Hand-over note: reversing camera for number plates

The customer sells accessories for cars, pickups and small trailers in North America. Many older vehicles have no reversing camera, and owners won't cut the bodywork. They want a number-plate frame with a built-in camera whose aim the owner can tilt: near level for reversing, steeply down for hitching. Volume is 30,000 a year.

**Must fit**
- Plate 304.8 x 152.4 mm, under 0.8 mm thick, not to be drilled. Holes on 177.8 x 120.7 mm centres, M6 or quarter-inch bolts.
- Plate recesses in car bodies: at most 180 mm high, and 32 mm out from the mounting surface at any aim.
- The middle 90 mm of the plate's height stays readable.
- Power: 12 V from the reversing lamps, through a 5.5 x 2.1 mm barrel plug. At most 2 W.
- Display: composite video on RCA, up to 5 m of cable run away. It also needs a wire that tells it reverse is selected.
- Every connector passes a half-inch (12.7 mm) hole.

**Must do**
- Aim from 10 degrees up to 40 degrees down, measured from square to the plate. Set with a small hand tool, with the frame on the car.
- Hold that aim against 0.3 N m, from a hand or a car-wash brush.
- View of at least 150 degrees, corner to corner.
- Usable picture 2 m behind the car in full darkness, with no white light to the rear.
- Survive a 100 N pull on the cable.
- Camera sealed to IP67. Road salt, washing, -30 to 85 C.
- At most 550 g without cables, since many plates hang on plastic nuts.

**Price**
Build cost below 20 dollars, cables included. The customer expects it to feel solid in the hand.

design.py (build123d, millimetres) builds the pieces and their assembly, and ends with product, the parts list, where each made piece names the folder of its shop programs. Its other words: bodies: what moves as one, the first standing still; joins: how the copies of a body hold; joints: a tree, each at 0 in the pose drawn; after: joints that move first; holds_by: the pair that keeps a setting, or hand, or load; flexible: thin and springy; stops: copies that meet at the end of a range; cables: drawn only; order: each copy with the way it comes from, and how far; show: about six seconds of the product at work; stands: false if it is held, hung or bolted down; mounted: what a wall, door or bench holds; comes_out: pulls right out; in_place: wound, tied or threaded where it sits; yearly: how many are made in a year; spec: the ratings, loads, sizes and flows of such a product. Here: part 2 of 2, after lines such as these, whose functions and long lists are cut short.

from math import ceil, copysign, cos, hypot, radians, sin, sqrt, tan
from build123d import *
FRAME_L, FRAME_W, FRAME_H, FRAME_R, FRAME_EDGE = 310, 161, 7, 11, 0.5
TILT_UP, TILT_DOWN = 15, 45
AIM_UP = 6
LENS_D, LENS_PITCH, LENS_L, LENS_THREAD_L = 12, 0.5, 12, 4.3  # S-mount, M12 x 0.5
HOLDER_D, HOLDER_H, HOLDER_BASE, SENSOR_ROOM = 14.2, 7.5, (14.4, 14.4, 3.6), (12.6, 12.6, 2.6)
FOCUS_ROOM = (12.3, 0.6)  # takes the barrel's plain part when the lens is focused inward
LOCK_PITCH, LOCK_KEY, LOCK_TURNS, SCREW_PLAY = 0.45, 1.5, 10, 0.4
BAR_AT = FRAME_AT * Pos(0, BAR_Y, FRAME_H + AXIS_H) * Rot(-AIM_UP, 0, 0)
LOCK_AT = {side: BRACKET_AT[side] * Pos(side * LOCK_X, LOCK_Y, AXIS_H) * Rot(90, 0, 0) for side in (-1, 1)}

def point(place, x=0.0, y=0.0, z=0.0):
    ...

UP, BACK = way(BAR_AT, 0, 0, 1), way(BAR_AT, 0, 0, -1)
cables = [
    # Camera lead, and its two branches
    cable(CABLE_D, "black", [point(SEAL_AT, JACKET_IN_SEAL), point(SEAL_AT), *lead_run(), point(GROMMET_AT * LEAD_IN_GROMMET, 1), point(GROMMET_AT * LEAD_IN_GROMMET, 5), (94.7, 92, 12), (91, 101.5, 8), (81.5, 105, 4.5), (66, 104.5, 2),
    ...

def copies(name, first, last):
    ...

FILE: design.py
LENS = "wide-angle lens M12 x 0.5, 170 degrees, sealed front"
VIDEO_SOCKET = "RCA socket, moulded on the camera lead"
VIDEO_PLUG = "RCA plug, moulded on the 6 m 75 ohm video extension"
LEFT_LAMPS, RIGHT_LAMPS = copies("Infrared LED", 1, 4), copies("Infrared LED", 5, 7) + ["Light sensor-1"]

product = {
    "name": "Licence plate frame with backup camera",
    "yearly": 30000,
    "pieces": {
        "Frame": {"folder": "frame", "material": "zinc", "finish": "#2b2c2e paint"},

        "Left bracket": {"folder": "left_bracket", "material": "zinc", "finish": "#222325 paint"},
        "Right bracket": {"folder": "right_bracket", "material": "zinc", "finish": "#222325 paint"},
        "Bar housing": {"folder": "bar_housing", "material": "zinc", "finish": "black paint"},
        "Rear cover": {"folder": "rear_cover", "material": "zinc", "finish": "black paint"},
        "Cover gasket": {"folder": "cover_gasket", "material": "silicone", "finish": "black rubber"},
        "Cable seal": {"folder": "cable_seal", "material": "PA6-GF30", "finish": "black plastic"},
        "Grommet": {"folder": "grommet", "material": "TPU", "finish": "black rubber"},  # a grade rated from -40 to 90 C, as is the lead's jacket
        "Camera board": {"folder": "camera_board", "material": "FR4", "finish": "green plastic"},
        "Left LED board": {"folder": "left_led_board", "material": "FR4", "finish": "red plastic"},
        "Right LED board": {"folder": "right_led_board", "material": "FR4", "finish": "red plastic"},
        "Lens holder": {"bought": "board lens holder M12 x 0.5, 18 mm centres, 7.5 high", "material": "PBT-GF30", "finish": "black plastic", "grams": 0.8,
                        "threads": [{"male": False, "d": LENS_D, "pitch": LENS_PITCH, "from": [0, 0, HOLDER_H - FOCUS_ROOM[1]], "to": [0, 0, SENSOR_ROOM[2]]}]},
        "Lens barrel": {"bought": LENS, "material": "aluminium", "finish": "black anodised", "grams": 3,
                        "threads": [{"male": True, "d": LENS_D, "pitch": LENS_PITCH, "from": [0, 0, 0], "to": [0, 0, LENS_THREAD_L]}]},
        "Lens glass": {"bought": LENS, "material": "glass", "finish": "clear", "grams": 1},
        "Lens O-ring": {"bought": "ORING 12x1.5", "material": "rubber EPDM"},
        "Seal O-ring": {"bought": "ORING 4x1", "material": "rubber EPDM"},  # in silicone grease
        "Seal clip": {"bought": "crescent retaining ring for a 4 mm shaft, groove 3.2, 0.4 thick", "material": "stainless spring steel 301", "finish": "stainless steel", "grams": 0.03, "flexible": True},
        "Friction ring": {"bought": "ORING 10x1.2", "material": "rubber EPDM"},  # in silicone grease, as are the journals
        "Lamp potting": {"bought": "clear polyurethane potting resin, two-part, flexible, UV-stable", "material": "polyurethane", "finish": "clear", "grams": 1.3},
        "Infrared LED": {"bought": "infrared LED 5 mm flangeless, 7 high, 850 nm, 1.35 V 20 mA", "material": "epoxy", "finish": "clear red", "grams": 0.2},
        "Light sensor": {"bought": "phototransistor 5 mm flangeless, 5.6 high, visible light", "material": "epoxy", "finish": "clear", "grams": 0.2},
        "Thermal pad": {"bought": "thermal pad 8 x 8 x 3, 3 W/mK, self-adhesive", "material": "silicone", "finish": "grey rubber", "grams": 0.6},
        "Lock screw": {"bought": "ISO10642 M2.5x6, thread lock", "material": "stainless steel 304", "finish": "stainless steel"},  # a nylon patch, so that it can be set again
        "Bracket screw": {"bought": "ISO7045 M2.5x8, thread lock", "material": "stainless steel 304", "finish": "stainless steel"},
        "Cover screw": {"bought": "ISO7045 M2x6, thread lock", "material": "stainless steel 304", "finish": "stainless steel"},
        "Board screw": {"bought": "ISO7045 M2x6, thread lock", "material": "stainless steel 304", "finish": "stainless steel"},
        "Holder screw": {"bought": "TAPPING 1.7x5"},
        "Lead junction": {"bought": "junction, moulded on the three-core camera lead", "material": "PVC", "finish": "black plastic", "grams": 2},
        "Video socket grip": {"bought": VIDEO_SOCKET, "material": "PVC", "finish": "#e8b00c plastic", "grams": 2},
        "Video socket barrel": {"bought": VIDEO_SOCKET, "material": "brass", "finish": "nickel", "grams": 2},
        "Power socket": {"bought": "DC socket 5.5 x 2.1, 12 V 1 A, moulded on the camera lead", "material": "PVC", "finish": "#d42a35 plastic", "grams": 4},
        "Plug grip": {"bought": VIDEO_PLUG, "material": "PVC", "finish": "#e8b00c plastic", "grams": 2},
        "Plug contact": {"bought": VIDEO_PLUG, "material": "brass", "finish": "nickel", "grams": 2},
    },
    "bodies": {
        "frame": ["Frame-1"],  # also takes the plugs and sockets, which only hang on their cables
        "bar": ["Bar housing-1", "Rear cover-1", "Cover gasket-1", "Cable seal-1", "Seal O-ring-1", "Seal clip-1", "Camera board-1", "Thermal pad-1", "Lens holder-1", "Lens barrel-1", "Lens glass-1", "Lens O-ring-1",
                "Left LED board-1", "Right LED board-1", *LEFT_LAMPS, *RIGHT_LAMPS, *copies("Lamp potting", 1, 2), *copies("Friction ring", 1, 2),
                *copies("Cover screw", 1, 6), *copies("Board screw", 1, 2), *copies("Holder screw", 1, 2)],
        "left lock": ["Lock screw-1"],
        "right lock": ["Lock screw-2"],
    },
    # Seal and grommet are moulded on the lead, which is no piece, so that join isn't listed
    "joins": [
        *([name, "Left LED board-1", "solder"] for name in LEFT_LAMPS),
        *([name, "Right LED board-1", "solder"] for name in RIGHT_LAMPS),
        *([name, "Lamp potting-1", "glue"] for name in ["Bar housing-1", "Left LED board-1", *LEFT_LAMPS]),
        *([name, "Lamp potting-2", "glue"] for name in ["Bar housing-1", "Right LED board-1", *RIGHT_LAMPS]),
        ["Seal clip-1", "Cable seal-1", "snap"],
        *([name, "Seal O-ring-1", "press"] for name in ("Cable seal-1", "Bar housing-1")),  # squeezed between neck and seat, it keeps the seal from turning
        ["Grommet-1", "Frame-1", "press"],
        ["Lens barrel-1", "Lens holder-1", "glue"],  # epoxy in the thread keeps the focus
        ["Thermal pad-1", "Camera board-1", "glue"],  # by its own adhesive face
    ],
    "joints": [
        *({"name": name, "type": "screw", "on": "frame", "moves": name, "at": point(LOCK_AT[side]), "axis": [0, -1, 0], "pitch": LOCK_PITCH, "range": [0, LOCK_TURNS * 360], "comes_out": True}
          for name, side in (("left lock", -1), ("right lock", 1))),
        {"name": "tilt", "type": "hinge", "on": "frame", "moves": "bar", "at": point(BAR_AT), "axis": [1, 0, 0], "range": [AIM_UP - TILT_UP, AIM_UP + TILT_DOWN],
         "after": {"left lock": 360, "right lock": 360}, "holds_by": ["Lock screw-1", "Bar housing-1"]},  # both screws hold alike
    ],
    # Each bracket has both stops, and only the left is named
    "stops": [{"joint": "tilt", "at": at, "between": ["Bar housing-1", "Left bracket-1"]} for at in (AIM_UP - TILT_UP, AIM_UP + TILT_DOWN)],
    "cables": cables,
    "order": [
        {"put": ["Frame-1"]},
        {"group": "camera unit", "steps": [
            {"put": ["Camera board-1"]},
            {"put": ["Lens holder-1"], "from": UP, "travel": 10},
            {"put": copies("Holder screw", 1, 2), "from": BACK, "travel": 10},
            {"put": ["Lens barrel-1", "Lens glass-1"], "from": UP, "travel": 15},  # screwed in until it is in focus
            {"put": ["Lens O-ring-1"], "from": UP, "travel": 10}]},
        {"group": "left lamps", "steps": [{"put": ["Left LED board-1"]}, {"put": LEFT_LAMPS, "from": UP, "travel": 10}]},
        {"group": "right lamps", "steps": [{"put": ["Right LED board-1"]}, {"put": RIGHT_LAMPS, "from": UP, "travel": 10}]},
        {"group": "cover", "steps": [{"put": ["Rear cover-1"]}, {"put": ["Cover gasket-1"], "from": UP, "travel": 10}]},
        {"group": "lead end", "steps": [{"put": ["Cable seal-1"]}, {"put": ["Seal O-ring-1"], "from": [-1, 0, 0], "travel": 12}]},

        {"group": "camera bar", "steps": [
            {"put": ["Bar housing-1"]},
            {"put": ["@left lamps"], "from": BACK, "travel": 25},
            {"put": ["@right lamps"], "from": BACK, "travel": 25},
            {"put": copies("Lamp potting", 1, 2), "in_place": "poured"},
            {"put": ["Friction ring-1"], "from": [-1, 0, 0], "travel": 15},
            {"put": ["Friction ring-2"], "from": [1, 0, 0], "travel": 15},
            {"put": ["@lead end"], "from": [1, 0, 0], "travel": 20},  # it has passed through the right bracket, flats toward the bosses; its crimped cores get their plug housing inside
            {"put": ["Seal clip-1"], "from": BACK, "travel": 10},
            {"put": ["@camera unit"], "from": BACK, "travel": 25},  # the wires hang out past the board's ends
            {"put": copies("Board screw", 1, 2), "from": BACK, "travel": 12},
            {"put": ["Thermal pad-1"], "from": BACK, "travel": 10},  # and the three plugs go in, on the board's open back
            {"put": ["@cover"], "from": BACK, "travel": 15},
            {"put": copies("Cover screw", 1, 6), "from": BACK, "travel": 15},
            {"put": ["Left bracket-1"], "from": [-1, 0, 0], "travel": 20},
            {"put": ["Right bracket-1"], "from": [1, 0, 0], "travel": 20}]},
        # The bar is tested before it meets the frame. Sockets, junction and grommet go down through the lead's hole, and are only laid in place here
        {"put": ["@camera bar"], "from": [0, 0, 1], "travel": 30},
        {"put": copies("Bracket screw", 1, 4), "from": [0, 0, -1], "travel": 15},
        {"put": copies("Lock screw", 1, 2), "from": [0, -1, 0], "travel": 15},
        {"put": ["Grommet-1"], "from": [0, 0, -1], "travel": 10},
        {"put": ["Lead junction-1", "Power socket-1"], "from": [0, -1, 0], "travel": 30},
        {"put": ["Video socket grip-1", "Video socket barrel-1"], "from": [1, 0, 0], "travel": 30},
        # The extension comes whole and is only packed with the product
        {"put": ["Plug grip-1", "Plug contact-1"], "from": [0, 0, 1], "travel": 30},
        {"put": ["Plug grip-2", "Plug contact-2"], "from": [0, -1, 0], "travel": 30},
    ],
    "show": [
        {"move": {"left lock": 360, "right lock": 360}, "seconds": 1},
        {"move": {"tilt": AIM_UP + TILT_DOWN}, "seconds": 1.5},
        {"move": {"tilt": AIM_UP + 15}, "seconds": 1},
        {"move": {"left lock": 0, "right lock": 0}, "seconds": 1},
        {"light": True, "seconds": 1.5},
    ],
    "stands": False,
    "mounted": ["Frame-1"],
    # The IP number is that of the bar alone; plugs and sockets lie inside the car
    "spec": {"volts": 12, "watts": 1.5, "ip": 67, "use": "vehicle, outdoor", "celsius": [-30, 85], "size": [FRAME_L, FRAME_W, None],
             "loads": [{"joint": "tilt", "newton_metres": 0.3}]},
}
